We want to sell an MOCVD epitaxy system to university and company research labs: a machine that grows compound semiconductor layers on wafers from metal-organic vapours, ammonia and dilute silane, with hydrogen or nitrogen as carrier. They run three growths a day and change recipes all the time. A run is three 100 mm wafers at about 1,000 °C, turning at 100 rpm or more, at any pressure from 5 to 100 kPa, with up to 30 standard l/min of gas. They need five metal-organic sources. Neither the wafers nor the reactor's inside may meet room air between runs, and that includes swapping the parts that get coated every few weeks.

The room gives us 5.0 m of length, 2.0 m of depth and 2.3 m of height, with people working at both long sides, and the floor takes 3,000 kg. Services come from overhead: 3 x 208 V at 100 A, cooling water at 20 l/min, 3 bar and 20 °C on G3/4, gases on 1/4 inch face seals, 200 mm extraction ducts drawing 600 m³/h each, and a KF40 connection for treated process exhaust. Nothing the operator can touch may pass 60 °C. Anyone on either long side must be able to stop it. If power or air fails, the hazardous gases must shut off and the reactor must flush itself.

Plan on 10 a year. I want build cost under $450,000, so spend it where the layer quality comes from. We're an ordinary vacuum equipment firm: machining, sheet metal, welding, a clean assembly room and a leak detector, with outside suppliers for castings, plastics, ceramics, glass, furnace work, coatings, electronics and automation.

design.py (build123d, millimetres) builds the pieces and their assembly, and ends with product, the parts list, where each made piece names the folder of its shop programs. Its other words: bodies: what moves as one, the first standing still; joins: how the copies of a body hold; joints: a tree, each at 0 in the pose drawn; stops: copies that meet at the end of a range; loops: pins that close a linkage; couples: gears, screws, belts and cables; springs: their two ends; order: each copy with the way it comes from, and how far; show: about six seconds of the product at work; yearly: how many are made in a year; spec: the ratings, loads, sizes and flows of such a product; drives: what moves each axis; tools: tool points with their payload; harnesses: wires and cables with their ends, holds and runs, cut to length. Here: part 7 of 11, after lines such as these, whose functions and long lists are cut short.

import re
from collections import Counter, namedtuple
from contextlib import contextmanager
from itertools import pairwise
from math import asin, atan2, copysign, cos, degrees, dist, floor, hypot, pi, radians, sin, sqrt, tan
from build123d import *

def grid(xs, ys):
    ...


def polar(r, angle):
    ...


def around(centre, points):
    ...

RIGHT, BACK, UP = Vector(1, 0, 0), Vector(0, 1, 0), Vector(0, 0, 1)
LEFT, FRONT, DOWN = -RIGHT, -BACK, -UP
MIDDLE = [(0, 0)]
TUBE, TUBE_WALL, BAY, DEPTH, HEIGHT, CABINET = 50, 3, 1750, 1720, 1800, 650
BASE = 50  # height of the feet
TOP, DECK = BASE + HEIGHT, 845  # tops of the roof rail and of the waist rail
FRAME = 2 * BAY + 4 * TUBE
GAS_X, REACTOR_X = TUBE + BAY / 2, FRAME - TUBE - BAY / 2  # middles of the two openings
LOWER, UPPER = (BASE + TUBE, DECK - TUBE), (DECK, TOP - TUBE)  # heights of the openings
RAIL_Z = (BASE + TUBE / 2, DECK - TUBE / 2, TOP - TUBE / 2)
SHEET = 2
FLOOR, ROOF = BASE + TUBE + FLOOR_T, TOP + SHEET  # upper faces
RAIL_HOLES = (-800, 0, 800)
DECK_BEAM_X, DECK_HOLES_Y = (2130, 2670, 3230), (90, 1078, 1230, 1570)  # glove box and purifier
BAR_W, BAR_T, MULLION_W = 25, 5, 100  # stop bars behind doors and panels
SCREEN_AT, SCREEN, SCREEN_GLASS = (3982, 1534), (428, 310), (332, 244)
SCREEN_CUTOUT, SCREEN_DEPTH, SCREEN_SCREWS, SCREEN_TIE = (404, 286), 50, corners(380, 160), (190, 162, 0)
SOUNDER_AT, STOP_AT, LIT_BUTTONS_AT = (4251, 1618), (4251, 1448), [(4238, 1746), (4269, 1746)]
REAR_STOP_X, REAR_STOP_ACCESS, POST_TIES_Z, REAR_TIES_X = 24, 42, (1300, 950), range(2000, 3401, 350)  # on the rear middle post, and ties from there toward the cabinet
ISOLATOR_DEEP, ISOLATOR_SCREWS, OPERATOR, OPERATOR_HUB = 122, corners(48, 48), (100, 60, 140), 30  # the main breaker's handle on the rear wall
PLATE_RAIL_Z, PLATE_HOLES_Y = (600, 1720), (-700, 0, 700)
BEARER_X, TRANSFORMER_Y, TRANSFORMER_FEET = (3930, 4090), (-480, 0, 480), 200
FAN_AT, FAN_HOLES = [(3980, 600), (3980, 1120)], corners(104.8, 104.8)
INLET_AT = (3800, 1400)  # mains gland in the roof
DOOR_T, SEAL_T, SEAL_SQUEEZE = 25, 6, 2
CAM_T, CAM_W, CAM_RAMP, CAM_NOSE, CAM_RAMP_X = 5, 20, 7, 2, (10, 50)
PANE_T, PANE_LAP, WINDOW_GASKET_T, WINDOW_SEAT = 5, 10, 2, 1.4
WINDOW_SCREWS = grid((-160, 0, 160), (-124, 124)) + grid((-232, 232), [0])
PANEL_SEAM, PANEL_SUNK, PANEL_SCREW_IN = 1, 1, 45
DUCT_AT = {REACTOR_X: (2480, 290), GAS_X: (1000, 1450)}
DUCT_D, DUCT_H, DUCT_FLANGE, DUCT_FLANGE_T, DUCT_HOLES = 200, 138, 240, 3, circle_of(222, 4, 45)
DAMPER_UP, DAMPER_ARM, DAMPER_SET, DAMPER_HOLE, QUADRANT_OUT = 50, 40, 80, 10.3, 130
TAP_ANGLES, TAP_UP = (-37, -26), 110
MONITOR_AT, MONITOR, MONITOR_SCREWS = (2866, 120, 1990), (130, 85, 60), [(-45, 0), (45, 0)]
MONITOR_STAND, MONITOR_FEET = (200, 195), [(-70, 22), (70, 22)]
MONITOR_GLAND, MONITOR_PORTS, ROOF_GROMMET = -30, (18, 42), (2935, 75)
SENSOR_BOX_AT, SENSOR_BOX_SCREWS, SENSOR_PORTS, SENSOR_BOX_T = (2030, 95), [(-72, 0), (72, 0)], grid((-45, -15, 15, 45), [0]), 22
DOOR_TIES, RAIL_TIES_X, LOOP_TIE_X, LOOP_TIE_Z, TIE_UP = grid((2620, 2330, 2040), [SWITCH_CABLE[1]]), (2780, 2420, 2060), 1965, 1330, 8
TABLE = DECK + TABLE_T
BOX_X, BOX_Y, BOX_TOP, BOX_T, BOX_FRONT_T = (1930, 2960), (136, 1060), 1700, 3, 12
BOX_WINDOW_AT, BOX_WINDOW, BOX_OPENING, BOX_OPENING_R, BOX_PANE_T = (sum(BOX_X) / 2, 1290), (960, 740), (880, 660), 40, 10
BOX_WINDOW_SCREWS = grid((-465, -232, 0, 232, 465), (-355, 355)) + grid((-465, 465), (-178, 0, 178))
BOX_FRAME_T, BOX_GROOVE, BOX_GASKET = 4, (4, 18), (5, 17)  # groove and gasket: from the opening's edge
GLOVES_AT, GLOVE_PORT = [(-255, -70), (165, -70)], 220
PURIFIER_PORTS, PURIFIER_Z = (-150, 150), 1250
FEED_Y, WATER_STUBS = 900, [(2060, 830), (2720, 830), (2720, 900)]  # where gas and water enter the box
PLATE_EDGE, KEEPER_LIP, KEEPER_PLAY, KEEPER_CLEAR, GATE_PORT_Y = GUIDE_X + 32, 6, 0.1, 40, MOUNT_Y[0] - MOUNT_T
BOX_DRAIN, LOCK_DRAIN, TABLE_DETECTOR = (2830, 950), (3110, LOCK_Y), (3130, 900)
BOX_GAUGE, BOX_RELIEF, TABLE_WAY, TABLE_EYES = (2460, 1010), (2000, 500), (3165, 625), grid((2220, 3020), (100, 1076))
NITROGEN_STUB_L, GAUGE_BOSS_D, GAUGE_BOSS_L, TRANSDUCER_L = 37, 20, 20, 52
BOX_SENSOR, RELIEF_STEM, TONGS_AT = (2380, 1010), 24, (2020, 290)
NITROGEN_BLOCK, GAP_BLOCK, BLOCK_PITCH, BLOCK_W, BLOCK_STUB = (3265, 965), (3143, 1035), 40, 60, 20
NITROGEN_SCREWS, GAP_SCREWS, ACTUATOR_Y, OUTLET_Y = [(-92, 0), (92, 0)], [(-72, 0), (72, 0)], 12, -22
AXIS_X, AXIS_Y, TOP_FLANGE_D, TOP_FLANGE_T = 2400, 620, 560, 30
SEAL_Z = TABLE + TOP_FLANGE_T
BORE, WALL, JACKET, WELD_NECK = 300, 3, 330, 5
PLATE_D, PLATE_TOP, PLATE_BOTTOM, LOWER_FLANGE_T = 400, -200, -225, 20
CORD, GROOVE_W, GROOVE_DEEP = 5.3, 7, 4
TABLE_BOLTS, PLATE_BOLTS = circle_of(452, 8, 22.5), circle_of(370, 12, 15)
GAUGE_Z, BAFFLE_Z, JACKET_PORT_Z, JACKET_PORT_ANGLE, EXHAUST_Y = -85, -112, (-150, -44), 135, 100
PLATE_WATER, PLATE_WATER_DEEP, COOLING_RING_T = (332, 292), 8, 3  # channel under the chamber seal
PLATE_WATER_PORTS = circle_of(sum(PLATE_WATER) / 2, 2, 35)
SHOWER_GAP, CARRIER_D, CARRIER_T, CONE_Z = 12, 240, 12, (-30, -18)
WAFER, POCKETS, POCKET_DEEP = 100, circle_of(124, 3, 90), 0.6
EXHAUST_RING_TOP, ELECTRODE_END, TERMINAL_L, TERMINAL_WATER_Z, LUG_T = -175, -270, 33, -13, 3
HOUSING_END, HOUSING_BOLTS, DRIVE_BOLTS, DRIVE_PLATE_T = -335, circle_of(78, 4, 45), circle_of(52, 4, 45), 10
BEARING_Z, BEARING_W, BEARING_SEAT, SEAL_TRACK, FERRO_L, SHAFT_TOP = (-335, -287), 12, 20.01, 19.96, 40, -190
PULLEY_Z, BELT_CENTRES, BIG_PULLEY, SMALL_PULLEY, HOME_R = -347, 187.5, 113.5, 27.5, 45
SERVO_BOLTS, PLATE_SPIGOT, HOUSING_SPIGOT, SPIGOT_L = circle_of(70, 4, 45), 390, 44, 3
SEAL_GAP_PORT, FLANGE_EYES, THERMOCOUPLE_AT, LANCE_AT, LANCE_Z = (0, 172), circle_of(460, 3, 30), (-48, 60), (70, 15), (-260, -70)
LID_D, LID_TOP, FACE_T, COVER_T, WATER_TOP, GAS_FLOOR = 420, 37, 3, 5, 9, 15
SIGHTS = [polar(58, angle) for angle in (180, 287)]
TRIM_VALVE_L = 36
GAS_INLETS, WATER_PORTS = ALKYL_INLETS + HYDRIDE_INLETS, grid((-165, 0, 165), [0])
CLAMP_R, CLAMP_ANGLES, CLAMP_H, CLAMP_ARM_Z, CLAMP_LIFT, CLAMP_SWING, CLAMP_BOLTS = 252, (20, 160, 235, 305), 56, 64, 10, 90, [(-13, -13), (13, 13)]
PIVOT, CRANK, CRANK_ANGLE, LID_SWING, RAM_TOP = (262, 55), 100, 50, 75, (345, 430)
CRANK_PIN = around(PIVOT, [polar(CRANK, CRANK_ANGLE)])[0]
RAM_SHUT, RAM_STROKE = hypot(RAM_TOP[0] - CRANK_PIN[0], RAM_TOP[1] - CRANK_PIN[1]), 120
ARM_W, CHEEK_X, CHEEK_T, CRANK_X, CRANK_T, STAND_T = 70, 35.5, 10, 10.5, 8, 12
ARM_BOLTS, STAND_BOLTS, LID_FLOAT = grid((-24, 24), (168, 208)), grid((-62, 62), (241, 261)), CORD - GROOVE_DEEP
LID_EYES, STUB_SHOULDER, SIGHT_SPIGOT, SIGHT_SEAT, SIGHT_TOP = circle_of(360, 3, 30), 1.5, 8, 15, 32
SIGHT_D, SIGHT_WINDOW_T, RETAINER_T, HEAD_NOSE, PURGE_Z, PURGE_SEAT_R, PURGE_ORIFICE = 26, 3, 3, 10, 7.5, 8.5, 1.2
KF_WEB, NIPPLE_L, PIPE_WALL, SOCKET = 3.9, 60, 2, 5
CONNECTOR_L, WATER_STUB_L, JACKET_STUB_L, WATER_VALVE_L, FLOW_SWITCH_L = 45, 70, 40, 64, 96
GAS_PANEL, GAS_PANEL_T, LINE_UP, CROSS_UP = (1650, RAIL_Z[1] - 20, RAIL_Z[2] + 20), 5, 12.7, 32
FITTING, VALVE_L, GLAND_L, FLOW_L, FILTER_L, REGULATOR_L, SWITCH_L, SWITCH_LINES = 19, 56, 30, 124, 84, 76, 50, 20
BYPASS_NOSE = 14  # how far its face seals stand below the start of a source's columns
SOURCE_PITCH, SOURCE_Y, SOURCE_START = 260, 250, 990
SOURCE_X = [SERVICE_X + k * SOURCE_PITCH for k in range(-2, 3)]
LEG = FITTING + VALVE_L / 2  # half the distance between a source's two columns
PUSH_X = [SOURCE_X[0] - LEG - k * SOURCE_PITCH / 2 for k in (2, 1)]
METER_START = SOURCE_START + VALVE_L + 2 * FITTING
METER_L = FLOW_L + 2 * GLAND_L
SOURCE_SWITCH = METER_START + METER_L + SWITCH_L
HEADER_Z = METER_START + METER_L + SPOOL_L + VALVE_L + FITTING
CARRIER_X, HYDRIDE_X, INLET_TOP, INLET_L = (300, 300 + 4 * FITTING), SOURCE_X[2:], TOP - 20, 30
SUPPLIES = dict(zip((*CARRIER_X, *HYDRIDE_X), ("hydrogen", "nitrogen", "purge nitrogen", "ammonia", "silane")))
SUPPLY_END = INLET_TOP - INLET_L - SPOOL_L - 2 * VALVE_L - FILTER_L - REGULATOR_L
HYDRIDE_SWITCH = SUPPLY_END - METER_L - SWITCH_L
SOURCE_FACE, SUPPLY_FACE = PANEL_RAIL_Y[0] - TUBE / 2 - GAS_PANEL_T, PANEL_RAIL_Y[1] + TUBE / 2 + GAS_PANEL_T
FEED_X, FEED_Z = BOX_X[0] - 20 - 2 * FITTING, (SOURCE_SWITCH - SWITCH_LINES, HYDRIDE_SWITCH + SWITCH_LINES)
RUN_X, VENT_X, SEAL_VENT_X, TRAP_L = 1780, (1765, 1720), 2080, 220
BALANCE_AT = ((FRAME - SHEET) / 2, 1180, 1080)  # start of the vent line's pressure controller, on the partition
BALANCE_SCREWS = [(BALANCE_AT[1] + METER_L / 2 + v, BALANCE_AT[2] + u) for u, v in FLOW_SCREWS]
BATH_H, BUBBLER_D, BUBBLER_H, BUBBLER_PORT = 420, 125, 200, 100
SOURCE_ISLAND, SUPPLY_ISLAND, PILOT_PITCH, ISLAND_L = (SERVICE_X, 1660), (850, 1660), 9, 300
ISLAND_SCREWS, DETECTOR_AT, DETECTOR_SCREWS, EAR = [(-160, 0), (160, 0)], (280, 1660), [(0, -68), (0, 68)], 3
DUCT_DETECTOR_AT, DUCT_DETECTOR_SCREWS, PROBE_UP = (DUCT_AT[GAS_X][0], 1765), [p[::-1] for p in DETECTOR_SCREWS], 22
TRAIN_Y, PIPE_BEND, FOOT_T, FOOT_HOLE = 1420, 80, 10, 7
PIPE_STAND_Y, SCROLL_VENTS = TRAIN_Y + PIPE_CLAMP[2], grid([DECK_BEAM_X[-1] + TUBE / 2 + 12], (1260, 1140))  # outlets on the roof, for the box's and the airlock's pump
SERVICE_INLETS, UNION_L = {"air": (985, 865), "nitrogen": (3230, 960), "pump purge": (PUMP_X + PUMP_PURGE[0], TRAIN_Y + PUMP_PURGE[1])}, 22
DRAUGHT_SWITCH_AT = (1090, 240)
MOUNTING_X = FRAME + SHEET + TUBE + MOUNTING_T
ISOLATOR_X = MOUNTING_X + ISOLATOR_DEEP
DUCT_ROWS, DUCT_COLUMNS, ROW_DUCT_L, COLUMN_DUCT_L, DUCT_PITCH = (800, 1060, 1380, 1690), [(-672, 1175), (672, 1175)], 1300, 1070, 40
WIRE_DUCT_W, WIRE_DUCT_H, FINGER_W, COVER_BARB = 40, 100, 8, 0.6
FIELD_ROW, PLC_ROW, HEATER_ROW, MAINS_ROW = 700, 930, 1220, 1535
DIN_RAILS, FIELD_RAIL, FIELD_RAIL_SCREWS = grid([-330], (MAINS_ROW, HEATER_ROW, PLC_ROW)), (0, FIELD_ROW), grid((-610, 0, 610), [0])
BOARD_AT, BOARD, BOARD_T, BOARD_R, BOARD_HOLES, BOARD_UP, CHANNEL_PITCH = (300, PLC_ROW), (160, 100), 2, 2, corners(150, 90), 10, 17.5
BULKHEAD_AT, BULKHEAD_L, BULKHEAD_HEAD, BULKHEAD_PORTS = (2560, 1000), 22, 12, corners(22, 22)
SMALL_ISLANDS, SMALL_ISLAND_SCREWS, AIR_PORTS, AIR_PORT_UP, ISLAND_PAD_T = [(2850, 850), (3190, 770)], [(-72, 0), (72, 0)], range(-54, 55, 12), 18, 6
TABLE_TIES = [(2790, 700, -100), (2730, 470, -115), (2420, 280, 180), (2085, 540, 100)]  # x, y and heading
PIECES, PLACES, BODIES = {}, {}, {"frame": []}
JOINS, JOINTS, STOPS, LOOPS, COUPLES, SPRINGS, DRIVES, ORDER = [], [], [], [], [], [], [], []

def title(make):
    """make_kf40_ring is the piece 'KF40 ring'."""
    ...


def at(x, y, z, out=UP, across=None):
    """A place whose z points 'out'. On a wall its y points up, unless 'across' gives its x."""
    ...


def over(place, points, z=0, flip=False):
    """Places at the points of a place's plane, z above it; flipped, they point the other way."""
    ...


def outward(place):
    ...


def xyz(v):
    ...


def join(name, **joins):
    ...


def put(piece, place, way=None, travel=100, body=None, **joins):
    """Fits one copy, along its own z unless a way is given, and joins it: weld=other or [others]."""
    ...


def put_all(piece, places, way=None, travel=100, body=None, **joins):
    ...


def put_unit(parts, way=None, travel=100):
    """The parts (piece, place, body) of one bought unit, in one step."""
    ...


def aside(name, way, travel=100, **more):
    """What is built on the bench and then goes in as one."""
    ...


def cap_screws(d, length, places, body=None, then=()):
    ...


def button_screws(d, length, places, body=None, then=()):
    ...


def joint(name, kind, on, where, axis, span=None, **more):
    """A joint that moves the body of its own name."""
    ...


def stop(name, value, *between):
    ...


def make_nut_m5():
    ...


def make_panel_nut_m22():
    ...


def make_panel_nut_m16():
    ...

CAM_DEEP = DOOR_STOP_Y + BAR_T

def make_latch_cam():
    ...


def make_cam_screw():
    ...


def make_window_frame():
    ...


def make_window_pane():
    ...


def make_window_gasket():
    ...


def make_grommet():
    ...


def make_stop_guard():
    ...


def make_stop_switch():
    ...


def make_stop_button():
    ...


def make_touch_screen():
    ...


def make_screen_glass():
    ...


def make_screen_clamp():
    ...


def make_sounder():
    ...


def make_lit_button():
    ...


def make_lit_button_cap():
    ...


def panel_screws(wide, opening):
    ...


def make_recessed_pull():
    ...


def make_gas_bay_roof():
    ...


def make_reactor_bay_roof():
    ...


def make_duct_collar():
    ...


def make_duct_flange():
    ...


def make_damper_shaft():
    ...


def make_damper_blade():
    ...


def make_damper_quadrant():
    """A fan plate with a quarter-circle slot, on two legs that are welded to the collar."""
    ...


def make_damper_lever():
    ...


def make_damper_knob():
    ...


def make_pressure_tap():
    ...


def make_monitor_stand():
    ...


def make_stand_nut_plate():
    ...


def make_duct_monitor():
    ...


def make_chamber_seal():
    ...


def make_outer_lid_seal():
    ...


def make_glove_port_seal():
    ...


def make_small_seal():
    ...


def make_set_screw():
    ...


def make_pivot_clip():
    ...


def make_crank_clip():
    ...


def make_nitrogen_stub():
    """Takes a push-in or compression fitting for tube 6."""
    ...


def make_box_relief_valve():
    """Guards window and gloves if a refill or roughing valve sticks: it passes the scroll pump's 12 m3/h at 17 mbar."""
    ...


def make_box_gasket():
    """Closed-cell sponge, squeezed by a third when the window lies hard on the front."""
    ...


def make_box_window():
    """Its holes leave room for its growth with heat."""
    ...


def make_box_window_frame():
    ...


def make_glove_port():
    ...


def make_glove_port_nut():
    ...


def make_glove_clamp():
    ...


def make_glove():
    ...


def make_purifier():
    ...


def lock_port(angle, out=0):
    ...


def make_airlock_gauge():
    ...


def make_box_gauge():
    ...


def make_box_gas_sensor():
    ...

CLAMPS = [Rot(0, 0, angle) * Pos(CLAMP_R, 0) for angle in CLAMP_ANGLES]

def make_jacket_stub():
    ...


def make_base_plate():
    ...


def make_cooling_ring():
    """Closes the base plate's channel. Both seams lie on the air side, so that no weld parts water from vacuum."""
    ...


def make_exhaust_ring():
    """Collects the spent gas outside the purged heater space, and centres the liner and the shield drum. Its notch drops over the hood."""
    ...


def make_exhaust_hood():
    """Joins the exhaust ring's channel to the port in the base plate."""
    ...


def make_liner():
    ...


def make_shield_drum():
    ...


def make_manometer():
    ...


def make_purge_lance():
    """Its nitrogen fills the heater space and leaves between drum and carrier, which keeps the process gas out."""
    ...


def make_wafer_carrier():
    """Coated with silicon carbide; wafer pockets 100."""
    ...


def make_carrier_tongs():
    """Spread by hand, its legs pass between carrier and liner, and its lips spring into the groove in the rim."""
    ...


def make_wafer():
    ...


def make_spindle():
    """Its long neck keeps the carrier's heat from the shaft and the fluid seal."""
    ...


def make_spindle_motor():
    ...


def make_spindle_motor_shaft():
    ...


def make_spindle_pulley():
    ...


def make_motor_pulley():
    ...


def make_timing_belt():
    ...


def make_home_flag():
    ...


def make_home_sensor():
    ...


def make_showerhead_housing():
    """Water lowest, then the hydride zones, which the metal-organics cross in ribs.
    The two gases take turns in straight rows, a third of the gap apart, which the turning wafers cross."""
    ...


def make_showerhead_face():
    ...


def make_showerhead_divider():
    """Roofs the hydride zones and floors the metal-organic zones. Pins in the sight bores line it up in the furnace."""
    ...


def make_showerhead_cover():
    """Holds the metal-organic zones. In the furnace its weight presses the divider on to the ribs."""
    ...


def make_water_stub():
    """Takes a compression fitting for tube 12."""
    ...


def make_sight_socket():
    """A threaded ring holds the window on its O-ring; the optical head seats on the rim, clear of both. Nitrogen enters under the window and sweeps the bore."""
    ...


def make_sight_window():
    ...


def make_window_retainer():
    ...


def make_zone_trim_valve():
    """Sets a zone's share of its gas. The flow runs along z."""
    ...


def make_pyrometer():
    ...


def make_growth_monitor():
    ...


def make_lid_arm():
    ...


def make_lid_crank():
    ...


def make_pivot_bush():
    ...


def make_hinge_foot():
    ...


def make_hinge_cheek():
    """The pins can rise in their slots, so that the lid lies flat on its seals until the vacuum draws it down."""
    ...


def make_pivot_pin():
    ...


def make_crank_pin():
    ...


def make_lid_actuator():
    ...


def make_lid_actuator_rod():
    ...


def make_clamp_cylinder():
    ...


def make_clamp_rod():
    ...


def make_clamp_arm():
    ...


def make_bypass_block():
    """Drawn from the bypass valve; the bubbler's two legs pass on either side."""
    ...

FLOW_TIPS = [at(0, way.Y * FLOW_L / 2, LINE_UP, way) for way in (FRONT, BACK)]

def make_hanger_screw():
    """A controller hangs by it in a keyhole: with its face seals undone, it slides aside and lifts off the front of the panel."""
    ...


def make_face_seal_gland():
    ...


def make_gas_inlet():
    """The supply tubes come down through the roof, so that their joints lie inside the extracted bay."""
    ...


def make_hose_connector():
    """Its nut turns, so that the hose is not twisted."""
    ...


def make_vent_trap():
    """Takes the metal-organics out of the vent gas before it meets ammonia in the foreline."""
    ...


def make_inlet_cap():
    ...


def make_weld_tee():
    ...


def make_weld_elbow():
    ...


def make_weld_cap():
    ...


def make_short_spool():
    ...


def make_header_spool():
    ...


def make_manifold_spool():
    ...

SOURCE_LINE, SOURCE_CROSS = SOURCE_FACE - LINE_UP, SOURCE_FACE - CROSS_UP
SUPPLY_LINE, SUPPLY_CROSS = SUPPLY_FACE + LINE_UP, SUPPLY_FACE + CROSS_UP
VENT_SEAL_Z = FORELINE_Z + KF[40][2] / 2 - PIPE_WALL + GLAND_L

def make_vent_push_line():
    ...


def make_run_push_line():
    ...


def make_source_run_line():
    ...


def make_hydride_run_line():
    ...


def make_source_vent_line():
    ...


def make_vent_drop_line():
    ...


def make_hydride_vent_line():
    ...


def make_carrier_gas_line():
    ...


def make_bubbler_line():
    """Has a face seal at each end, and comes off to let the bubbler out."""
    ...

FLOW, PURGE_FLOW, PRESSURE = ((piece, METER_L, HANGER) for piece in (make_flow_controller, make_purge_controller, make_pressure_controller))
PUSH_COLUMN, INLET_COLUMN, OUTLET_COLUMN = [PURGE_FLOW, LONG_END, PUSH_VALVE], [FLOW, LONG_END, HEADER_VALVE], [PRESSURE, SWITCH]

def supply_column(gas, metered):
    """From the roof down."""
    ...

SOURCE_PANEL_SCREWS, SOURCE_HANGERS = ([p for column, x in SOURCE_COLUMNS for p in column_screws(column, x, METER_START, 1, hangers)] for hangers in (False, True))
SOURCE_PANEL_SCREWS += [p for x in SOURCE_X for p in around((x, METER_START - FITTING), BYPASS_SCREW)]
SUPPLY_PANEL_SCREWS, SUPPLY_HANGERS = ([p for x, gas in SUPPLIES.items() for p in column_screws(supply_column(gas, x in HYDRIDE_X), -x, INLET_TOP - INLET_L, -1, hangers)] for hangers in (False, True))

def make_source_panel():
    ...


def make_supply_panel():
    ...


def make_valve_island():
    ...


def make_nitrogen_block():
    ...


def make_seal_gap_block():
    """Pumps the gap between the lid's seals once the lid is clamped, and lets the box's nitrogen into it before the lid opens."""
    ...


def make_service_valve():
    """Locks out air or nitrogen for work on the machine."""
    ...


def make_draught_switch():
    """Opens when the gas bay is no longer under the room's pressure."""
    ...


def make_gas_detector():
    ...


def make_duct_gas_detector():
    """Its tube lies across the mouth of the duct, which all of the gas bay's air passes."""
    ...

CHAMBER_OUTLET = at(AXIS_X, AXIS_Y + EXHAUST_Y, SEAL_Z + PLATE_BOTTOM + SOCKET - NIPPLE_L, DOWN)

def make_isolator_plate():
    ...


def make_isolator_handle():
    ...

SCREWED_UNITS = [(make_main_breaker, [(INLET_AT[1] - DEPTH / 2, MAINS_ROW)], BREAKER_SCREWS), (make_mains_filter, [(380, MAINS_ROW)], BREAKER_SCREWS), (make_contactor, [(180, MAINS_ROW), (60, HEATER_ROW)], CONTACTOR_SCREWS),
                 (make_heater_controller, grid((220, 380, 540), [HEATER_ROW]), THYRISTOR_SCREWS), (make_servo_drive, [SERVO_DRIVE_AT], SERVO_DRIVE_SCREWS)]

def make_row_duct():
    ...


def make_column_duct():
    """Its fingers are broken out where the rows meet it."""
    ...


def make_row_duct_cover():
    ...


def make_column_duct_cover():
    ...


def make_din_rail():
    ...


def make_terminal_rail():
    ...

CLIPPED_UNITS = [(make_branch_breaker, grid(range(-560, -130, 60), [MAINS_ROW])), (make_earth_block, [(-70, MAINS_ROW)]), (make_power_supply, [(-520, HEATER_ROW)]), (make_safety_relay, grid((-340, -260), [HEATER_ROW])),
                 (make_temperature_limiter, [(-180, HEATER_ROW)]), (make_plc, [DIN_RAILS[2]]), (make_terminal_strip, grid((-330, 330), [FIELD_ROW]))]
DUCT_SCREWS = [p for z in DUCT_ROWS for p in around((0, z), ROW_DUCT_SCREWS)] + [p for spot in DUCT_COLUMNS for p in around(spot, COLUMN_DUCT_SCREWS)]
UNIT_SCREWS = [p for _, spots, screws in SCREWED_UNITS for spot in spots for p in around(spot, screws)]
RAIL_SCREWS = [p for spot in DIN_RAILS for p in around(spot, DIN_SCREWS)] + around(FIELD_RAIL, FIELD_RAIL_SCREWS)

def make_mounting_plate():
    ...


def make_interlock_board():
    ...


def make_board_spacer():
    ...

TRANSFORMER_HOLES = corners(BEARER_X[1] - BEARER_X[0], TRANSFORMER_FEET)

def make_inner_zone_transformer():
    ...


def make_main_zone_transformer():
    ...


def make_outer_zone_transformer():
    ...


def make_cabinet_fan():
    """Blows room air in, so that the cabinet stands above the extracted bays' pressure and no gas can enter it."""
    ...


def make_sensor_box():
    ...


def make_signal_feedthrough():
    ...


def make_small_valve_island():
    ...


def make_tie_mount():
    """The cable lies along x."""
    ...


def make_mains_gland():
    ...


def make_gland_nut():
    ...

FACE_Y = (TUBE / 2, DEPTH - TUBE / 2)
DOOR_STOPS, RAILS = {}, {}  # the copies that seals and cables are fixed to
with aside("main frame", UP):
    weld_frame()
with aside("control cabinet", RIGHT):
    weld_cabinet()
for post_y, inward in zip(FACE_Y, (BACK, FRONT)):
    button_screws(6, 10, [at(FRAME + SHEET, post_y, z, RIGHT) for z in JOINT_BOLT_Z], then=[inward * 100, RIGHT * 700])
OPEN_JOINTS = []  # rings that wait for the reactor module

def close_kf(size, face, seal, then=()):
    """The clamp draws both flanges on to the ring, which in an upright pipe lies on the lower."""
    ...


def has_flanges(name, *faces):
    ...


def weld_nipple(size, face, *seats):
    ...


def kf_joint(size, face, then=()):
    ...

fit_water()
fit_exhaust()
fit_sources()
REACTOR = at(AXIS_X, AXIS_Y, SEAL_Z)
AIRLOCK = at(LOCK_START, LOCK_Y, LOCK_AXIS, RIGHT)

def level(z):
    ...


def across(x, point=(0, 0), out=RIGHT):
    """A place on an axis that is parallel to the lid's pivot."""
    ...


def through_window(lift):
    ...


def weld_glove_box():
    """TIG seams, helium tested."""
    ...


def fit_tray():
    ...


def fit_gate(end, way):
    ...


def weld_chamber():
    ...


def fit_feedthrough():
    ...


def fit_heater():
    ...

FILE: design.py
def fit_spindle_drive():
    flange = REACTOR * at(0, -BELT_CENTRES, HOUSING_END, DOWN)
    motor = put_unit([(make_spindle_motor, flange * Rot(0, 0, 90)), (make_spindle_motor_shaft, flange, "spindle motor")], UP)
    cap_screws(5, 16, over(flange, SERVO_BOLTS, DRIVE_PLATE_T))
    put(make_home_sensor, REACTOR * Pos(0, HOME_R, HOUSING_END - 14), travel=20)
    big, small = (REACTOR * at(0, y, PULLEY_Z, DOWN) for y in (0, -BELT_CENTRES))
    wheels = []
    with aside("spindle pulley", DOWN):
        wheels.append(put(make_spindle_pulley, big, body="spindle"))
        put(make_home_flag, REACTOR * Pos(0, HOME_R, PULLEY_Z - 19), body="spindle", press=wheels[0])
    wheels.append(put(make_motor_pulley, small, body="spindle motor"))
    put(make_set_screw, big * at(12.5, 0, 5, RIGHT), body="spindle")
    put(make_set_screw, small * at(11, 0, 5, RIGHT), body="spindle motor")
    belt = put(make_timing_belt, level(PULLEY_Z - 27.5), "wound")  # endless: it is slipped over the pulleys while the motor's screws are slack
    joint("spindle", "hinge", "frame", level(BEARING_Z[1]), UP)
    joint("spindle motor", "hinge", "frame", small, UP)
    COUPLES.append({"follows": "spindle motor", "drive": "spindle", "between": wheels[::-1], "belt": belt})
    DRIVES.append({"joint": "spindle", "by": motor, "rated": 2.5, "peak": 7.5, "speed": 900, "brake": False})


def build_showerhead():
    cover_top = LID_TOP + COVER_T
    housing = put(make_showerhead_housing, REACTOR, body="lid")
    put(make_showerhead_face, REACTOR, DOWN, body="lid", braze=housing)
    divider = put(make_showerhead_divider, REACTOR, body="lid", braze=housing)
    cover = put(make_showerhead_cover, level(LID_TOP), body="lid", braze=[housing, divider])
    tubes = put_all(make_water_stub, over(REACTOR, WATER_PORTS, WATER_TOP + 3), body="lid", braze=housing)
    join(tubes[1], braze=cover)
    first, second = (Vector(*sight, cover_top) for sight in SIGHTS)
    along = (second - first).normalized()
    sights = [REACTOR * at(*first, UP, along), REACTOR * at(*second, UP, -along)]
    middle = sights[1] * Pos(PURGE_SEAT_R + 0.5 + FITTING, 0, PURGE_Z)
    bend = middle * Pos(0, 2 * FITTING)
    with aside("sight ports", UP):
        tee = put(make_weld_tee, middle * Rot(0, 0, 90), body="lid")
        elbow = put(make_weld_elbow, bend * at(0, 0, 0, LEFT), Plane(bend).y_dir, body="lid", weld=tee)
        spool = put(make_nitrogen_stub, middle * at(FITTING, 0, 0, RIGHT), body="lid", weld=tee)
        sockets = [put(make_sight_socket, sight, -Plane(sight).x_dir, body="lid", braze=[tube, cover]) for sight, tube in zip(sights, (spool, tee))]
    for inlet in over(REACTOR, GAS_INLETS, LID_TOP + STUB_SHOULDER):
        put(make_hose_connector, inlet * Pos(0, 0, TRIM_VALVE_L), body="lid", weld=put(make_zone_trim_valve, inlet, body="lid", weld=cover))
    put(make_hose_connector, bend * Pos(0, 0, FITTING), body="lid", weld=elbow)
    for head, sight, socket in zip((make_growth_monitor, make_pyrometer), over(REACTOR, SIGHTS, cover_top), sockets):
        put(make_small_seal, sight * Pos(0, 0, SIGHT_SEAT - 0.75), body="lid", rests=socket)
        put(make_sight_window, sight * Pos(0, 0, SIGHT_SEAT), body="lid", rests=socket)  # the retainer then clamps window and seal
        put(make_window_retainer, sight * Pos(0, 0, SIGHT_SEAT + SIGHT_WINDOW_T), body="lid")
        put(head, sight * Pos(0, 0, SIGHT_TOP - HEAD_NOSE), body="lid")
    with aside("lid arm", UP):
        arm = put(make_lid_arm, REACTOR, body="lid")
        put_all(make_lid_crank, [across(x) for x in (CRANK_X, -CRANK_X - CRANK_T)], UP, body="lid", weld=arm)
        for out in (LEFT, RIGHT):
            put(make_pivot_bush, across(out.X * (ARM_W / 2 - 20), PIVOT, out), body="lid", press=arm)
    cap_screws(8, 25, over(REACTOR, ARM_BOLTS, LID_TOP + 14), "lid")


def fit_pin(pin, clip, point, half, body=None):
    grooved = put(pin, across(-half, point), LEFT, 2 * half + 10, body)
    put(clip, across(half + 0.1, point), FRONT, 40, body, snap=grooved)


def fit_lid():
    with aside("showerhead", through_window(150)):
        build_showerhead()
        ram = REACTOR * Pos(0, *RAM_TOP) * Rot(-degrees(atan2(RAM_TOP[0] - CRANK_PIN[0], RAM_TOP[1] - CRANK_PIN[1])), 0, 0)
        actuator = put_unit([(make_lid_actuator, ram, "lid actuator"), (make_lid_actuator_rod, ram, "lid ram")])
        fit_pin(make_crank_pin, make_crank_clip, CRANK_PIN, CRANK_X + CRANK_T, "lid")
        with aside("hinge stand", BACK, 250):
            foot = put(make_hinge_foot, REACTOR)
            put_all(make_hinge_cheek, [across(x) for x in (CHEEK_X, -CHEEK_X - CHEEK_T)], UP, weld=foot)
        for point in (PIVOT, RAM_TOP):
            fit_pin(make_pivot_pin, make_pivot_clip, point, CHEEK_X + CHEEK_T)
    cap_screws(8, 25, over(REACTOR, STAND_BOLTS, STAND_T), then=through_window(250))
    released = {}
    for k, clamp in enumerate(CLAMPS):
        name, place = f"clamp {k + 1}", REACTOR * clamp
        cylinder = put_unit([(make_clamp_cylinder, place), (make_clamp_rod, place, name)])
        cap_screws(4, 65, over(place, CLAMP_BOLTS, CLAMP_H), then=through_window(150))
        put(make_clamp_arm, place, body=name)
        cap_screws(6, 20, over(place, MIDDLE, CLAMP_ARM_Z + 12), name)
        joint(name, "screw", "frame", place, UP, [0, CLAMP_SWING], pitch=CLAMP_LIFT * 360 / CLAMP_SWING)
        DRIVES.append({"joint": name, "by": cylinder, "rated": 1.1, "peak": 1.1, "speed": 180, "brake": False})  # 185 N
        released[name] = CLAMP_SWING
    joint("lid", "hinge", "frame", across(0, PIVOT), LEFT, [0, LID_SWING], after=released)
    joint("lid actuator", "hinge", "frame", ram, RIGHT)
    joint("lid ram", "slide", "lid actuator", ram, -outward(ram), [0, RAM_STROKE])
    LOOPS.append({"between": ["lid ram", "lid"], "at": xyz(across(0, CRANK_PIN)), "axis": xyz(RIGHT)})
    DRIVES.append({"joint": "lid", "by": actuator, "rated": 148, "peak": 148, "speed": 6.3, "brake": True})  # 2500 N on a lever of 59 with the lid shut; the brake is the self-locking screw


def fit_box_services():
    """The cylinders in the box work on nitrogen."""
    put(make_signal_feedthrough, at(*BULKHEAD_AT, TABLE), through_window(250))
    put(make_gland_nut, at(*BULKHEAD_AT, DECK, DOWN))
    put(make_box_gauge, at(*BOX_GAUGE, DECK, DOWN))
    put(make_box_gas_sensor, at(*BOX_SENSOR, DECK, DOWN))
    put(make_box_relief_valve, at(*BOX_RELIEF, DECK, DOWN))
    put(make_airlock_gauge, AIRLOCK * lock_port(90, WALL + GAUGE_BOSS_L))
    for island in (at(*SMALL_ISLANDS[0], TABLE + ISLAND_PAD_T), at(*SMALL_ISLANDS[1], TABLE)):
        way_out = [UP * 250, LEFT * 150] if island.position.X < BOX_X[1] else [UP * 100]
        put(make_small_valve_island, island, way_out)
        button_screws(4, 8, over(island, SMALL_ISLAND_SCREWS, EAR), then=way_out)
    for piece, place, screws in ((make_nitrogen_block, at(*NITROGEN_BLOCK, TABLE, UP, BACK), NITROGEN_SCREWS), (make_seal_gap_block, at(*GAP_BLOCK, TABLE), GAP_SCREWS)):
        put(piece, place)
        button_screws(4, 10, over(place, screws, EAR), then=[UP * 100])
    put(make_carrier_tongs, at(*TONGS_AT, TABLE, UP, BACK), [UP * 250, RIGHT * 60, FRONT * 1100], rests="Box table-1")
    put_all(make_tie_mount, [Pos(x, y, TABLE) * Rot(0, 0, heading) for x, y, heading in TABLE_TIES], through_window(250), glue="Box table-1")


def glaze_box():
    face = at(BOX_WINDOW_AT[0], BOX_Y[0] - BOX_FRONT_T, BOX_WINDOW_AT[1], FRONT)
    pane = BOX_PANE_T
    put(make_box_gasket, face * Pos(0, 0, SEAL_SQUEEZE - SEAL_T), glue="Box front-1")
    with aside("box window", FRONT):
        put(make_box_window, face)
        put_all(make_glove_port_seal, over(face, GLOVES_AT, pane + GROOVE_DEEP / 2))
        ports = put_all(make_glove_port, over(face, GLOVES_AT, pane))
        put_all(make_glove_port_nut, over(face, GLOVES_AT, flip=True))
    put(make_box_window_frame, face * Pos(0, 0, pane))
    button_screws(5, 20, over(face, BOX_WINDOW_SCREWS, pane + BOX_FRAME_T))
    for port, place in zip(ports, over(face, GLOVES_AT, pane)):
        put(make_glove_clamp, place, clamp=put(make_glove, place, "threaded", clamp=port))  # the cuff is stretched over its port


GAUGE_PORT = REACTOR * at(0, -BORE / 2 - NIPPLE_L, GAUGE_Z, FRONT, UP)
CIRCULATION = [at(AXIS_X + x, BOX_Y[1] - BOX_T + NIPPLE_L, PURIFIER_Z, BACK) for x in PURIFIER_PORTS]
FEED_TEES, LUG_SCREWS = {}, []
with aside("reactor module", [UP * 15, RIGHT * 35, UP * 1400]):
    weld_glove_box()
    fit_tray()
    fit_gate("outer", [UP * KEEPER_CLEAR, RIGHT * 150])
    fit_gate("inner", [UP * KEEPER_CLEAR, LEFT * 200, *through_window(115 - KEEPER_CLEAR)])
    with aside("chamber", through_window(320)):
        weld_chamber()
    cap_screws(8, 25, over(REACTOR, TABLE_BOLTS, DECK - SEAL_Z, True))
    with aside("base plate", DOWN, 250):
        weld_nipple(40, CHAMBER_OUTLET, put(make_base_plate, REACTOR))
        cover = put(make_cooling_ring, level(PLATE_BOTTOM - COOLING_RING_T), DOWN, weld="Base plate-1")
        put_all(make_jacket_stub, over(REACTOR, PLATE_WATER_PORTS, PLATE_BOTTOM, True), weld=cover)
        put(make_exhaust_hood, level(PLATE_TOP), weld="Base plate-1")
        put(make_purge_lance, REACTOR * Pos(*LANCE_AT, LANCE_Z[0]), weld="Base plate-1")
        fit_heater()
        fit_feedthrough()
        put(make_spindle, REACTOR, travel=200, body="spindle")
        put(make_chamber_seal, level(PLATE_TOP - GROOVE_DEEP / 2), travel=200)
    cap_screws(8, 40, over(REACTOR, PLATE_BOLTS, PLATE_BOTTOM, True))
    exhaust_ring = put(make_exhaust_ring, REACTOR, through_window(320), rests="Base plate-1")
    put(make_shield_drum, level(EXHAUST_RING_TOP), through_window(320), rests=exhaust_ring)
    put(make_liner, level(EXHAUST_RING_TOP), through_window(320), rests=exhaust_ring)
    carrier = put(make_wafer_carrier, REACTOR, through_window(150), body="spindle", rests="Spindle-1")
    put_all(make_wafer, over(REACTOR, POCKETS, -SHOWER_GAP - POCKET_DEEP), through_window(150), body="spindle", rests=carrier)
    put(make_chamber_seal, level(-GROOVE_DEEP / 2), through_window(150))
    put(make_outer_lid_seal, level(-GROOVE_DEEP / 2), through_window(150))
    fit_lid()
    fit_box_services()
    glaze_box()
    with kf_joint(25, GAUGE_PORT, [DOWN * 70]) as mate:
        has_flanges(put(make_manometer, mate, FRONT), mate)
    put(make_gas_detector, at(*TABLE_DETECTOR, TABLE))
    button_screws(4, 10, over(at(*TABLE_DETECTOR, TABLE), DETECTOR_SCREWS, EAR))
for row_y in DECK_HOLES_Y[:2]:
    cap_screws(6, 16, over(at(0, row_y, TABLE), grid(DECK_BEAM_X, [0])), then=[UP * 50])
for waiting in OPEN_JOINTS:
    close_kf(*waiting)
with kf_joint(40, CIRCULATION[0], [RIGHT * 100]) as suction, kf_joint(40, CIRCULATION[1], [RIGHT * 100]) as delivery:
    has_flanges(put(make_purifier, at(AXIS_X, 0, DECK), [BACK * 20, UP * 40, BACK * 700]), suction, delivery)
cap_screws(6, 12, over(at(0, 0, DECK + 4), grid(DECK_BEAM_X[:2], DECK_HOLES_Y[2:])))


# ---------------------------------------------------------------- assembly: gas panels, orbital welded

def weld_column(column, place, last=None):
    """Welds a column's parts end to end along the place's y, and gives the last."""
    way = Plane(place).y_dir
    for piece, length, _ in column:
        middle, seam = place * Pos(0, length / 2), [last] if last else []
        if length == METER_L:
            put(make_face_seal_gland, middle * FLOW_TIPS[0], way, 20, weld=seam)
            put(piece, middle, way, 20)
            last = put(make_face_seal_gland, middle * FLOW_TIPS[1], way, 20)
        elif piece:
            last = put(piece, middle, way, 20, weld=seam)
        place = place * Pos(0, length)
    return last


def next_gland():
    return f"Face seal gland-{len(PLACES.get('Face seal gland', [])) + 1}"


def weld_manifold(valves, xs, y, z):
    """Run and vent lines from each block valve to the next."""
    for pair, x in zip(zip(valves, valves[1:]), xs):
        put_all(make_manifold_spool, [at(x + VALVE_L / 2, y, z + dz, RIGHT) for dz in (-SWITCH_LINES, SWITCH_LINES)], FRONT if y < FEED_Y else BACK, weld=pair)

def build_source_panel():
    face = at(0, SOURCE_FACE, 0, FRONT)
    put(make_source_panel, face)
    tops, starts, switches = [], [], []
    for k, x in enumerate(PUSH_X):
        with aside(f"push stick {k + 1}", FRONT, 150):
            starts.append(next_gland())
            tops.append((x, weld_column(PUSH_COLUMN, face * Pos(x, METER_START))))
    for k, x in enumerate(SOURCE_X):
        with aside(f"source stick {k + 1}", FRONT, 150):
            bypass = put(make_bypass_block, face * Pos(x, METER_START - FITTING))
            tops.append((x - LEG, weld_column(INLET_COLUMN, face * Pos(x - LEG, METER_START), bypass)))
            switches.append(weld_column(OUTLET_COLUMN, face * Pos(x + LEG, METER_START), bypass))
    put(make_weld_cap, face * Pos(tops[-1][0] + 2 * FITTING, HEADER_Z, LINE_UP) * Rot(0, 0, 180), FRONT, weld=tops[-1][1])
    button_screws(4, 10, over(face, SOURCE_PANEL_SCREWS, -GAS_PANEL_T, True))
    put_all(make_hanger_screw, over(face, SOURCE_HANGERS, flip=True))
    for (x, left), (_, right) in zip(tops, tops[1:]):
        put(make_short_spool if x in PUSH_X else make_header_spool, at(x + FITTING, SOURCE_LINE, HEADER_Z, RIGHT), FRONT, weld=[left, right])
    weld_manifold(switches, [x + LEG for x in SOURCE_X], SOURCE_CROSS, SOURCE_SWITCH)
    for line, gland in zip((make_vent_push_line, make_run_push_line), starts):
        put(line, Pos(), FRONT, 150, weld=[gland, switches[0]])
    put(make_valve_island, face * Pos(*SOURCE_ISLAND))
    put(make_gas_detector, face * Pos(*DETECTOR_AT))
    button_screws(4, 10, over(face, around(SOURCE_ISLAND, ISLAND_SCREWS) + around(DETECTOR_AT, DETECTOR_SCREWS), EAR))
    return tops[0][1], switches[-1]


def build_supply_panel():
    face = at(0, SUPPLY_FACE, 0, BACK)
    put(make_supply_panel, face)

    def stick(x):
        return weld_column(supply_column(SUPPLIES[x], x in HYDRIDE_X), face * Pos(-x, INLET_TOP - INLET_L) * Rot(0, 0, 180), put(make_gas_inlet, at(x, SUPPLY_LINE, INLET_TOP)))

    with aside("carrier sticks", BACK, 150):
        tee = put(make_weld_tee, face * Pos(-sum(CARRIER_X) / 2, SUPPLY_END - FITTING, LINE_UP) * Rot(0, 0, -90))
        for x, turn, way in zip(CARRIER_X, (90, 0), (LEFT, RIGHT)):
            with aside(SUPPLIES[x] + " stick", way):
                put(make_weld_elbow, face * Pos(-x, SUPPLY_END - FITTING, LINE_UP) * Rot(0, 0, turn), DOWN, weld=[stick(x), tee])
    switches = []
    for x in HYDRIDE_X:
        with aside(SUPPLIES[x] + " stick", BACK, 150):
            switches.append(stick(x))
    button_screws(4, 10, over(face, SUPPLY_PANEL_SCREWS, -GAS_PANEL_T, True))
    put_all(make_hanger_screw, over(face, SUPPLY_HANGERS, flip=True))
    weld_manifold(switches, HYDRIDE_X, SUPPLY_CROSS, HYDRIDE_SWITCH)
    put_all(make_weld_cap, [at(HYDRIDE_X[0] - VALVE_L / 2 - FITTING, SUPPLY_CROSS, HYDRIDE_SWITCH + dz) for dz in (-SWITCH_LINES, SWITCH_LINES)], LEFT, weld=switches[0])
    island = face * Pos(-SUPPLY_ISLAND[0], SUPPLY_ISLAND[1])
    put(make_valve_island, island)
    detector = face * Pos(-DUCT_DETECTOR_AT[0], DUCT_DETECTOR_AT[1])
    put(make_duct_gas_detector, detector)
    button_screws(4, 10, over(island, ISLAND_SCREWS, EAR) + over(detector, DUCT_DETECTOR_SCREWS, EAR))
    return tee, switches[-1]


def fit_vent_lines():
    """A controller holds the source vent line near the run line's pressure: the PLC sets it to the manometer's reading plus the run line's drop, which is calibrated for each flow."""
    put(make_vent_trap, at(VENT_X[0], TRAIN_Y, VENT_SEAL_Z))
    gland = put(make_face_seal_gland, at(VENT_X[0], TRAIN_Y, VENT_SEAL_Z + TRAP_L))
    union = put(make_gas_inlet, at(VENT_X[1], TRAIN_Y, VENT_SEAL_Z, DOWN), UP)
    inlet = next_gland()
    with aside("balance stick", [LEFT * 200, BACK * 600]):
        outlet = weld_column([PRESSURE], at(*BALANCE_AT, LEFT, UP))
    button_screws(4, 8, [at(BALANCE_AT[0] + SHEET, y, z, RIGHT) for y, z in BALANCE_SCREWS], then=[RIGHT * 55, BACK * 600])
    put(make_vent_drop_line, Pos(), [UP * 240, LEFT * 200, BACK * 600], weld=[outlet, gland])
    return put(make_source_vent_line, Pos(), [LEFT * 200, FRONT * 1300], weld=inlet), put(make_hydride_vent_line, Pos(), [UP * 240, BACK * 1300], weld=union)


def fit_gas_system():
    vents = fit_vent_lines()
    runs = [put(line, Pos(), way, weld=FEED_TEES[z]) for line, z, way in zip((make_source_run_line, make_hydride_run_line), FEED_Z, ([LEFT * 110, FRONT * 1300], [LEFT * 200, BACK * 1300]))]
    carrier = put(make_carrier_gas_line, Pos(), [RIGHT * 60, FRONT * 1300])
    for build, name, face, out, lines in zip((build_source_panel, build_supply_panel), ("source", "supply"), (SOURCE_FACE, SUPPLY_FACE), (FRONT, BACK), zip(runs, vents)):
        with aside(name + " panel", [out * 5, UP * 1200]):
            tee, last = build()
        cap_screws(6, 12, [at(GAS_X + x, face, z, out) for x, z in grid(RAIL_HOLES, RAIL_Z[1:])], then=[out * 150, LEFT * 20])
        join(last, weld=lines)
        join(tee, weld=carrier)
    for x in (middle + side for middle in SOURCE_X for side in (-LEG, LEG)):
        glands = [put(make_face_seal_gland, at(x, SOURCE_Y, FLOOR + BATH_H + BUBBLER_PORT)),
                  put(make_face_seal_gland, at(x, SOURCE_LINE, SOURCE_START - BYPASS_NOSE, DOWN), [DOWN * 20, FRONT * 200, RIGHT * (SOURCE_X[2] - x), FRONT * 500])]
        put(make_bubbler_line, Pos(x, 0), FRONT, 150, weld=glands)


fit_gas_system()


# ---------------------------------------------------------------- assembly: electrics


PLATE_FACE = at(MOUNTING_X, DEPTH / 2, 0, RIGHT)


def fit_electrics():
    face, board = PLATE_FACE, PLATE_FACE * Pos(*BOARD_AT)
    with aside("mounting plate", RIGHT, 700):
        put(make_mounting_plate, face)
        rails = dict(zip(DIN_RAILS, put_all(make_din_rail, over(face, DIN_RAILS)))) | {FIELD_RAIL: put(make_terminal_rail, face * Pos(*FIELD_RAIL))}
        button_screws(4, 8, over(face, RAIL_SCREWS, 1))
        for piece, spots, _ in SCREWED_UNITS:
            put_all(piece, over(face, spots), travel=200)
        button_screws(4, 8, over(face, UNIT_SCREWS, EAR))
        put_all(make_row_duct, over(face, grid([0], DUCT_ROWS)), travel=200)
        put_all(make_column_duct, [spot * Rot(0, 0, 90) for spot in over(face, DUCT_COLUMNS)], travel=200)
        button_screws(4, 8, over(face, DUCT_SCREWS, EAR))
        for piece, spots in CLIPPED_UNITS:
            for x, z in spots:
                put(piece, face * Pos(x, z), snap=rails[min(rails, key=lambda rail: abs(rail[0] - x) + 10 * abs(rail[1] - z))])
        put_all(make_board_spacer, over(board, BOARD_HOLES))
        put(make_interlock_board, board * Pos(0, 0, BOARD_UP))
        button_screws(3, 8, over(board, BOARD_HOLES, BOARD_UP + BOARD_T))
    cap_screws(6, 12, over(face, grid(PLATE_HOLES_Y, PLATE_RAIL_Z)))
    for piece, y in zip((make_inner_zone_transformer, make_outer_zone_transformer, make_main_zone_transformer), TRANSFORMER_Y):
        foot = at(sum(BEARER_X) / 2, DEPTH / 2 + y, BASE + SHEET + TUBE)
        put(piece, foot, [UP * 40, RIGHT * 600])
        cap_screws(6, 12, over(foot, TRANSFORMER_HOLES, 4), then=[UP * 350])
    for x, y in FAN_AT:
        put(make_cabinet_fan, at(x, y, TOP - SHEET, DOWN), [DOWN * 90, RIGHT * 600])
        button_screws(4, 8, over(at(x, y, TOP), FAN_HOLES))
    put(make_sensor_box, at(*SENSOR_BOX_AT, TABLE), travel=30)
    button_screws(4, 8, over(at(*SENSOR_BOX_AT, TABLE), SENSOR_BOX_SCREWS, EAR), then=[UP * 30])
    put(make_tie_mount, at(BOX_X[0] + 15, BOX_Y[0] - BOX_FRONT_T, LOOP_TIE_Z, FRONT, DOWN), travel=60, glue="Box front-1")
    put_all(make_tie_mount, [at(x, TUBE, RAIL_Z[2], BACK, LEFT) for x in RAIL_TIES_X], glue=RAILS[REACTOR_X, FACE_Y[0], RAIL_Z[2]])
    put(make_mains_gland, at(*INLET_AT, TOP))
    put(make_gland_nut, at(*INLET_AT, TOP - SHEET, DOWN), [DOWN * 90, RIGHT * 600])


def cover_ducts():
    for duct, cover in (("Row duct", make_row_duct_cover), ("Column duct", make_column_duct_cover)):
        for k, place in enumerate(PLACES[duct], 1):
            put(cover, place * Pos(0, 0, WIRE_DUCT_H), snap=f"{duct}-{k}")


fit_electrics()


# ---------------------------------------------------------------- assembly: controls, roof, panels and doors


def fit_stop_button(name, place, body=None, wall=SHEET, reach=60):
    put(make_stop_guard, place, body=body)
    switch, button = put_unit([(make_stop_switch, place, body), (make_stop_button, place, name)])
    put_all(make_panel_nut_m22, over(place, MIDDLE, -wall, True), travel=reach, body=body)
    joint(name, "slide", body or "frame", place, -outward(place), [0, 4], holds_by=[switch, button])
    stop(name, 4, button, switch)


def fit_controls():
    face = at(0, 0, 0, FRONT)
    screen = face * Pos(*SCREEN_AT)
    put_unit([(make_touch_screen, screen), (make_screen_glass, screen)])
    put_all(make_screen_clamp, [screen, screen * Rot(0, 0, 180)], BACK, 60)
    button_screws(4, 10, over(screen, SCREEN_SCREWS, -SCREEN_DEPTH - SHEET, True))
    put(make_sounder, face * Pos(*SOUNDER_AT))
    put_all(make_panel_nut_m22, over(face, [SOUNDER_AT], -SHEET, True), travel=50)
    for place in over(face, LIT_BUTTONS_AT):
        put_unit([(make_lit_button, place), (make_lit_button_cap, place)])
    put_all(make_panel_nut_m16, over(face, LIT_BUTTONS_AT, -SHEET, True), travel=70)
    fit_stop_button("cabinet stop", face * Pos(*STOP_AT))


def fit_isolator():
    handle = at(ISOLATOR_X, DEPTH, MAINS_ROW, BACK)
    pair = put_unit([(make_isolator_plate, handle), (make_isolator_handle, handle, "isolator")], travel=320)
    button_screws(4, 10, over(handle, ISOLATOR_SCREWS, -SHEET, True), then=[FRONT * 50, RIGHT * 600])
    joint("isolator", "hinge", "frame", handle, BACK, [0, 90], holds_by=pair)


def fit_rear_stop():
    fit_stop_button("rear stop", at(FRAME / 2 + REAR_STOP_X, DEPTH, STOP_AT[1], BACK), wall=TUBE_WALL, reach=150)
    return (put_all(make_tie_mount, [at(FRAME / 2 + REAR_STOP_X + 12, DEPTH - TUBE, z, FRONT, DOWN) for z in POST_TIES_Z], travel=40, glue="Rear middle post-1")
            + put_all(make_tie_mount, [at(x, DEPTH - TUBE + 15, LOWER[1], DOWN) for x in REAR_TIES_X], travel=40, glue=RAILS[REACTOR_X, FACE_Y[1], RAIL_Z[1]]))


def fit_duct(name, roof, x, y):
    """The collar is welded gas-tight to the roof, and coated with it."""
    foot, axis = at(x, y, ROOF), at(x, y, ROOF + DAMPER_UP, FRONT)
    arm = axis * Rot(0, 0, DAMPER_SET)
    collar = put(make_duct_collar, foot, weld=roof)
    put(make_duct_flange, foot * Pos(0, 0, DUCT_H - DUCT_FLANGE_T), weld=collar)
    shaft = put(make_damper_shaft, arm, travel=260, body=name)
    put(make_damper_blade, arm * at(0, 5, 0, BACK), UP, 200, name, weld=shaft)
    lever = put(make_damper_lever, arm * Pos(0, 0, QUADRANT_OUT - BAR_T), body=name, weld=shaft)
    quadrant = put(make_damper_quadrant, axis * Pos(0, 0, QUADRANT_OUT), weld=collar)
    knob = put(make_damper_knob, arm * Pos(DAMPER_ARM, 0, QUADRANT_OUT + SHEET), body=name)
    for angle in TAP_ANGLES:
        tap = foot * at(*polar(DUCT_D / 2, angle), TAP_UP, Vector(polar(1, angle)))
        put(make_pressure_tap, tap)
        put_all(make_nut_m5, over(tap, MIDDLE, -SHEET - 0.1, True), travel=20)
    joint(name, "hinge", "frame", axis, FRONT, [-DAMPER_SET, 90 - DAMPER_SET], holds_by=[lever, quadrant])
    for end in (-DAMPER_SET, 90 - DAMPER_SET):
        stop(name, end, knob, quadrant)


def fit_roof():
    for bay, sheet, damper in ((REACTOR_X, make_reactor_bay_roof, "reactor damper"), (GAS_X, make_gas_bay_roof, "gas damper")):
        with aside(title(sheet).lower(), UP, 150):
            roof = put(sheet, at(0, 0, TOP))
            if bay == REACTOR_X:
                put(make_stand_nut_plate, at(*MONITOR_AT[:2], TOP), DOWN, weld=roof)
                put_all(make_water_stub, over(at(0, 0, TOP - WATER_STUB_L / 2), SCROLL_VENTS), weld=roof)
            fit_duct(damper, roof, *DUCT_AT[bay])
            for x, y in (spot for spot in SERVICE_INLETS.values() if abs(spot[0] - bay) < BAY / 2):
                put(make_service_valve, at(x, y, ROOF))
                put(make_panel_nut_m16, at(x, y, TOP, DOWN))
            if bay == GAS_X:
                put(make_draught_switch, at(*DRAUGHT_SWITCH_AT, TOP, DOWN))
                put(make_panel_nut_m16, at(*DRAUGHT_SWITCH_AT, ROOF))
        button_screws(6, 10, over(at(bay, 0, ROOF), grid(RAIL_HOLES, FACE_Y)))
    put_all(make_inlet_cap, [at(x, SUPPLY_LINE, INLET_TOP) for x in SUPPLIES])
    stand, monitor = at(*MONITOR_AT[:2], ROOF), at(*MONITOR_AT, FRONT)
    put(make_grommet, at(*ROOF_GROMMET, ROOF), snap="Reactor bay roof-1")
    put(make_monitor_stand, stand)
    cap_screws(5, 10, over(stand, MONITOR_FEET, SHEET))
    put(make_duct_monitor, monitor)
    button_screws(4, 10, over(monitor, MONITOR_SCREWS, -SHEET, True))


def fit_panels(piece, wide, opening, pulls, x, y, out):
    middle = at(x, y, sum(opening) / 2, out)
    pair = over(middle, [(side * (wide + PANEL_SEAM) / 2, 0) for side in (-1, 1)], -PANEL_SUNK)
    for panel, place in zip(put_all(piece, pair), pair):
        put_all(make_recessed_pull, over(place, pulls), snap=panel)
    button_screws(5, 8, [spot for place in pair for spot in over(place, panel_screws(wide, opening))])


def fit_cam_latch(name, door, place, barrel, plug, cam_angle, turn):
    """A quarter turn swings the cam from behind the mullion or stop bar."""
    pair = put_unit([(barrel, place, door), (plug, place, name)])
    inside = [UP * 150] if place.position.Z < DECK else [UP * 700]
    put_all(make_panel_nut_m22, over(place, MIDDLE, -SHEET, True), [BACK * 52, *inside], body=door)
    put(make_latch_cam, place * Pos(0, 0, -CAM_DEEP - CAM_T) * Rot(0, 0, cam_angle), [BACK * 20, RIGHT * 40 * turn, *inside], body=name)
    put_all(make_cam_screw, over(place, MIDDLE, -CAM_DEEP - CAM_T, True), [BACK * 21, *inside], body=name)
    joint(name, "hinge", door, place, FRONT * turn, [0, 90], holds_by=pair)
    return {name: 90}


def fit_window(place, body):
    put(make_window_gasket, place, body=body)
    put(make_window_pane, place * Pos(0, 0, WINDOW_SEAT), body=body)
    put(make_window_frame, place * Pos(0, 0, WINDOW_SEAT), body=body)
    button_screws(3, 8, over(place, WINDOW_SCREWS, -SHEET, True), body)
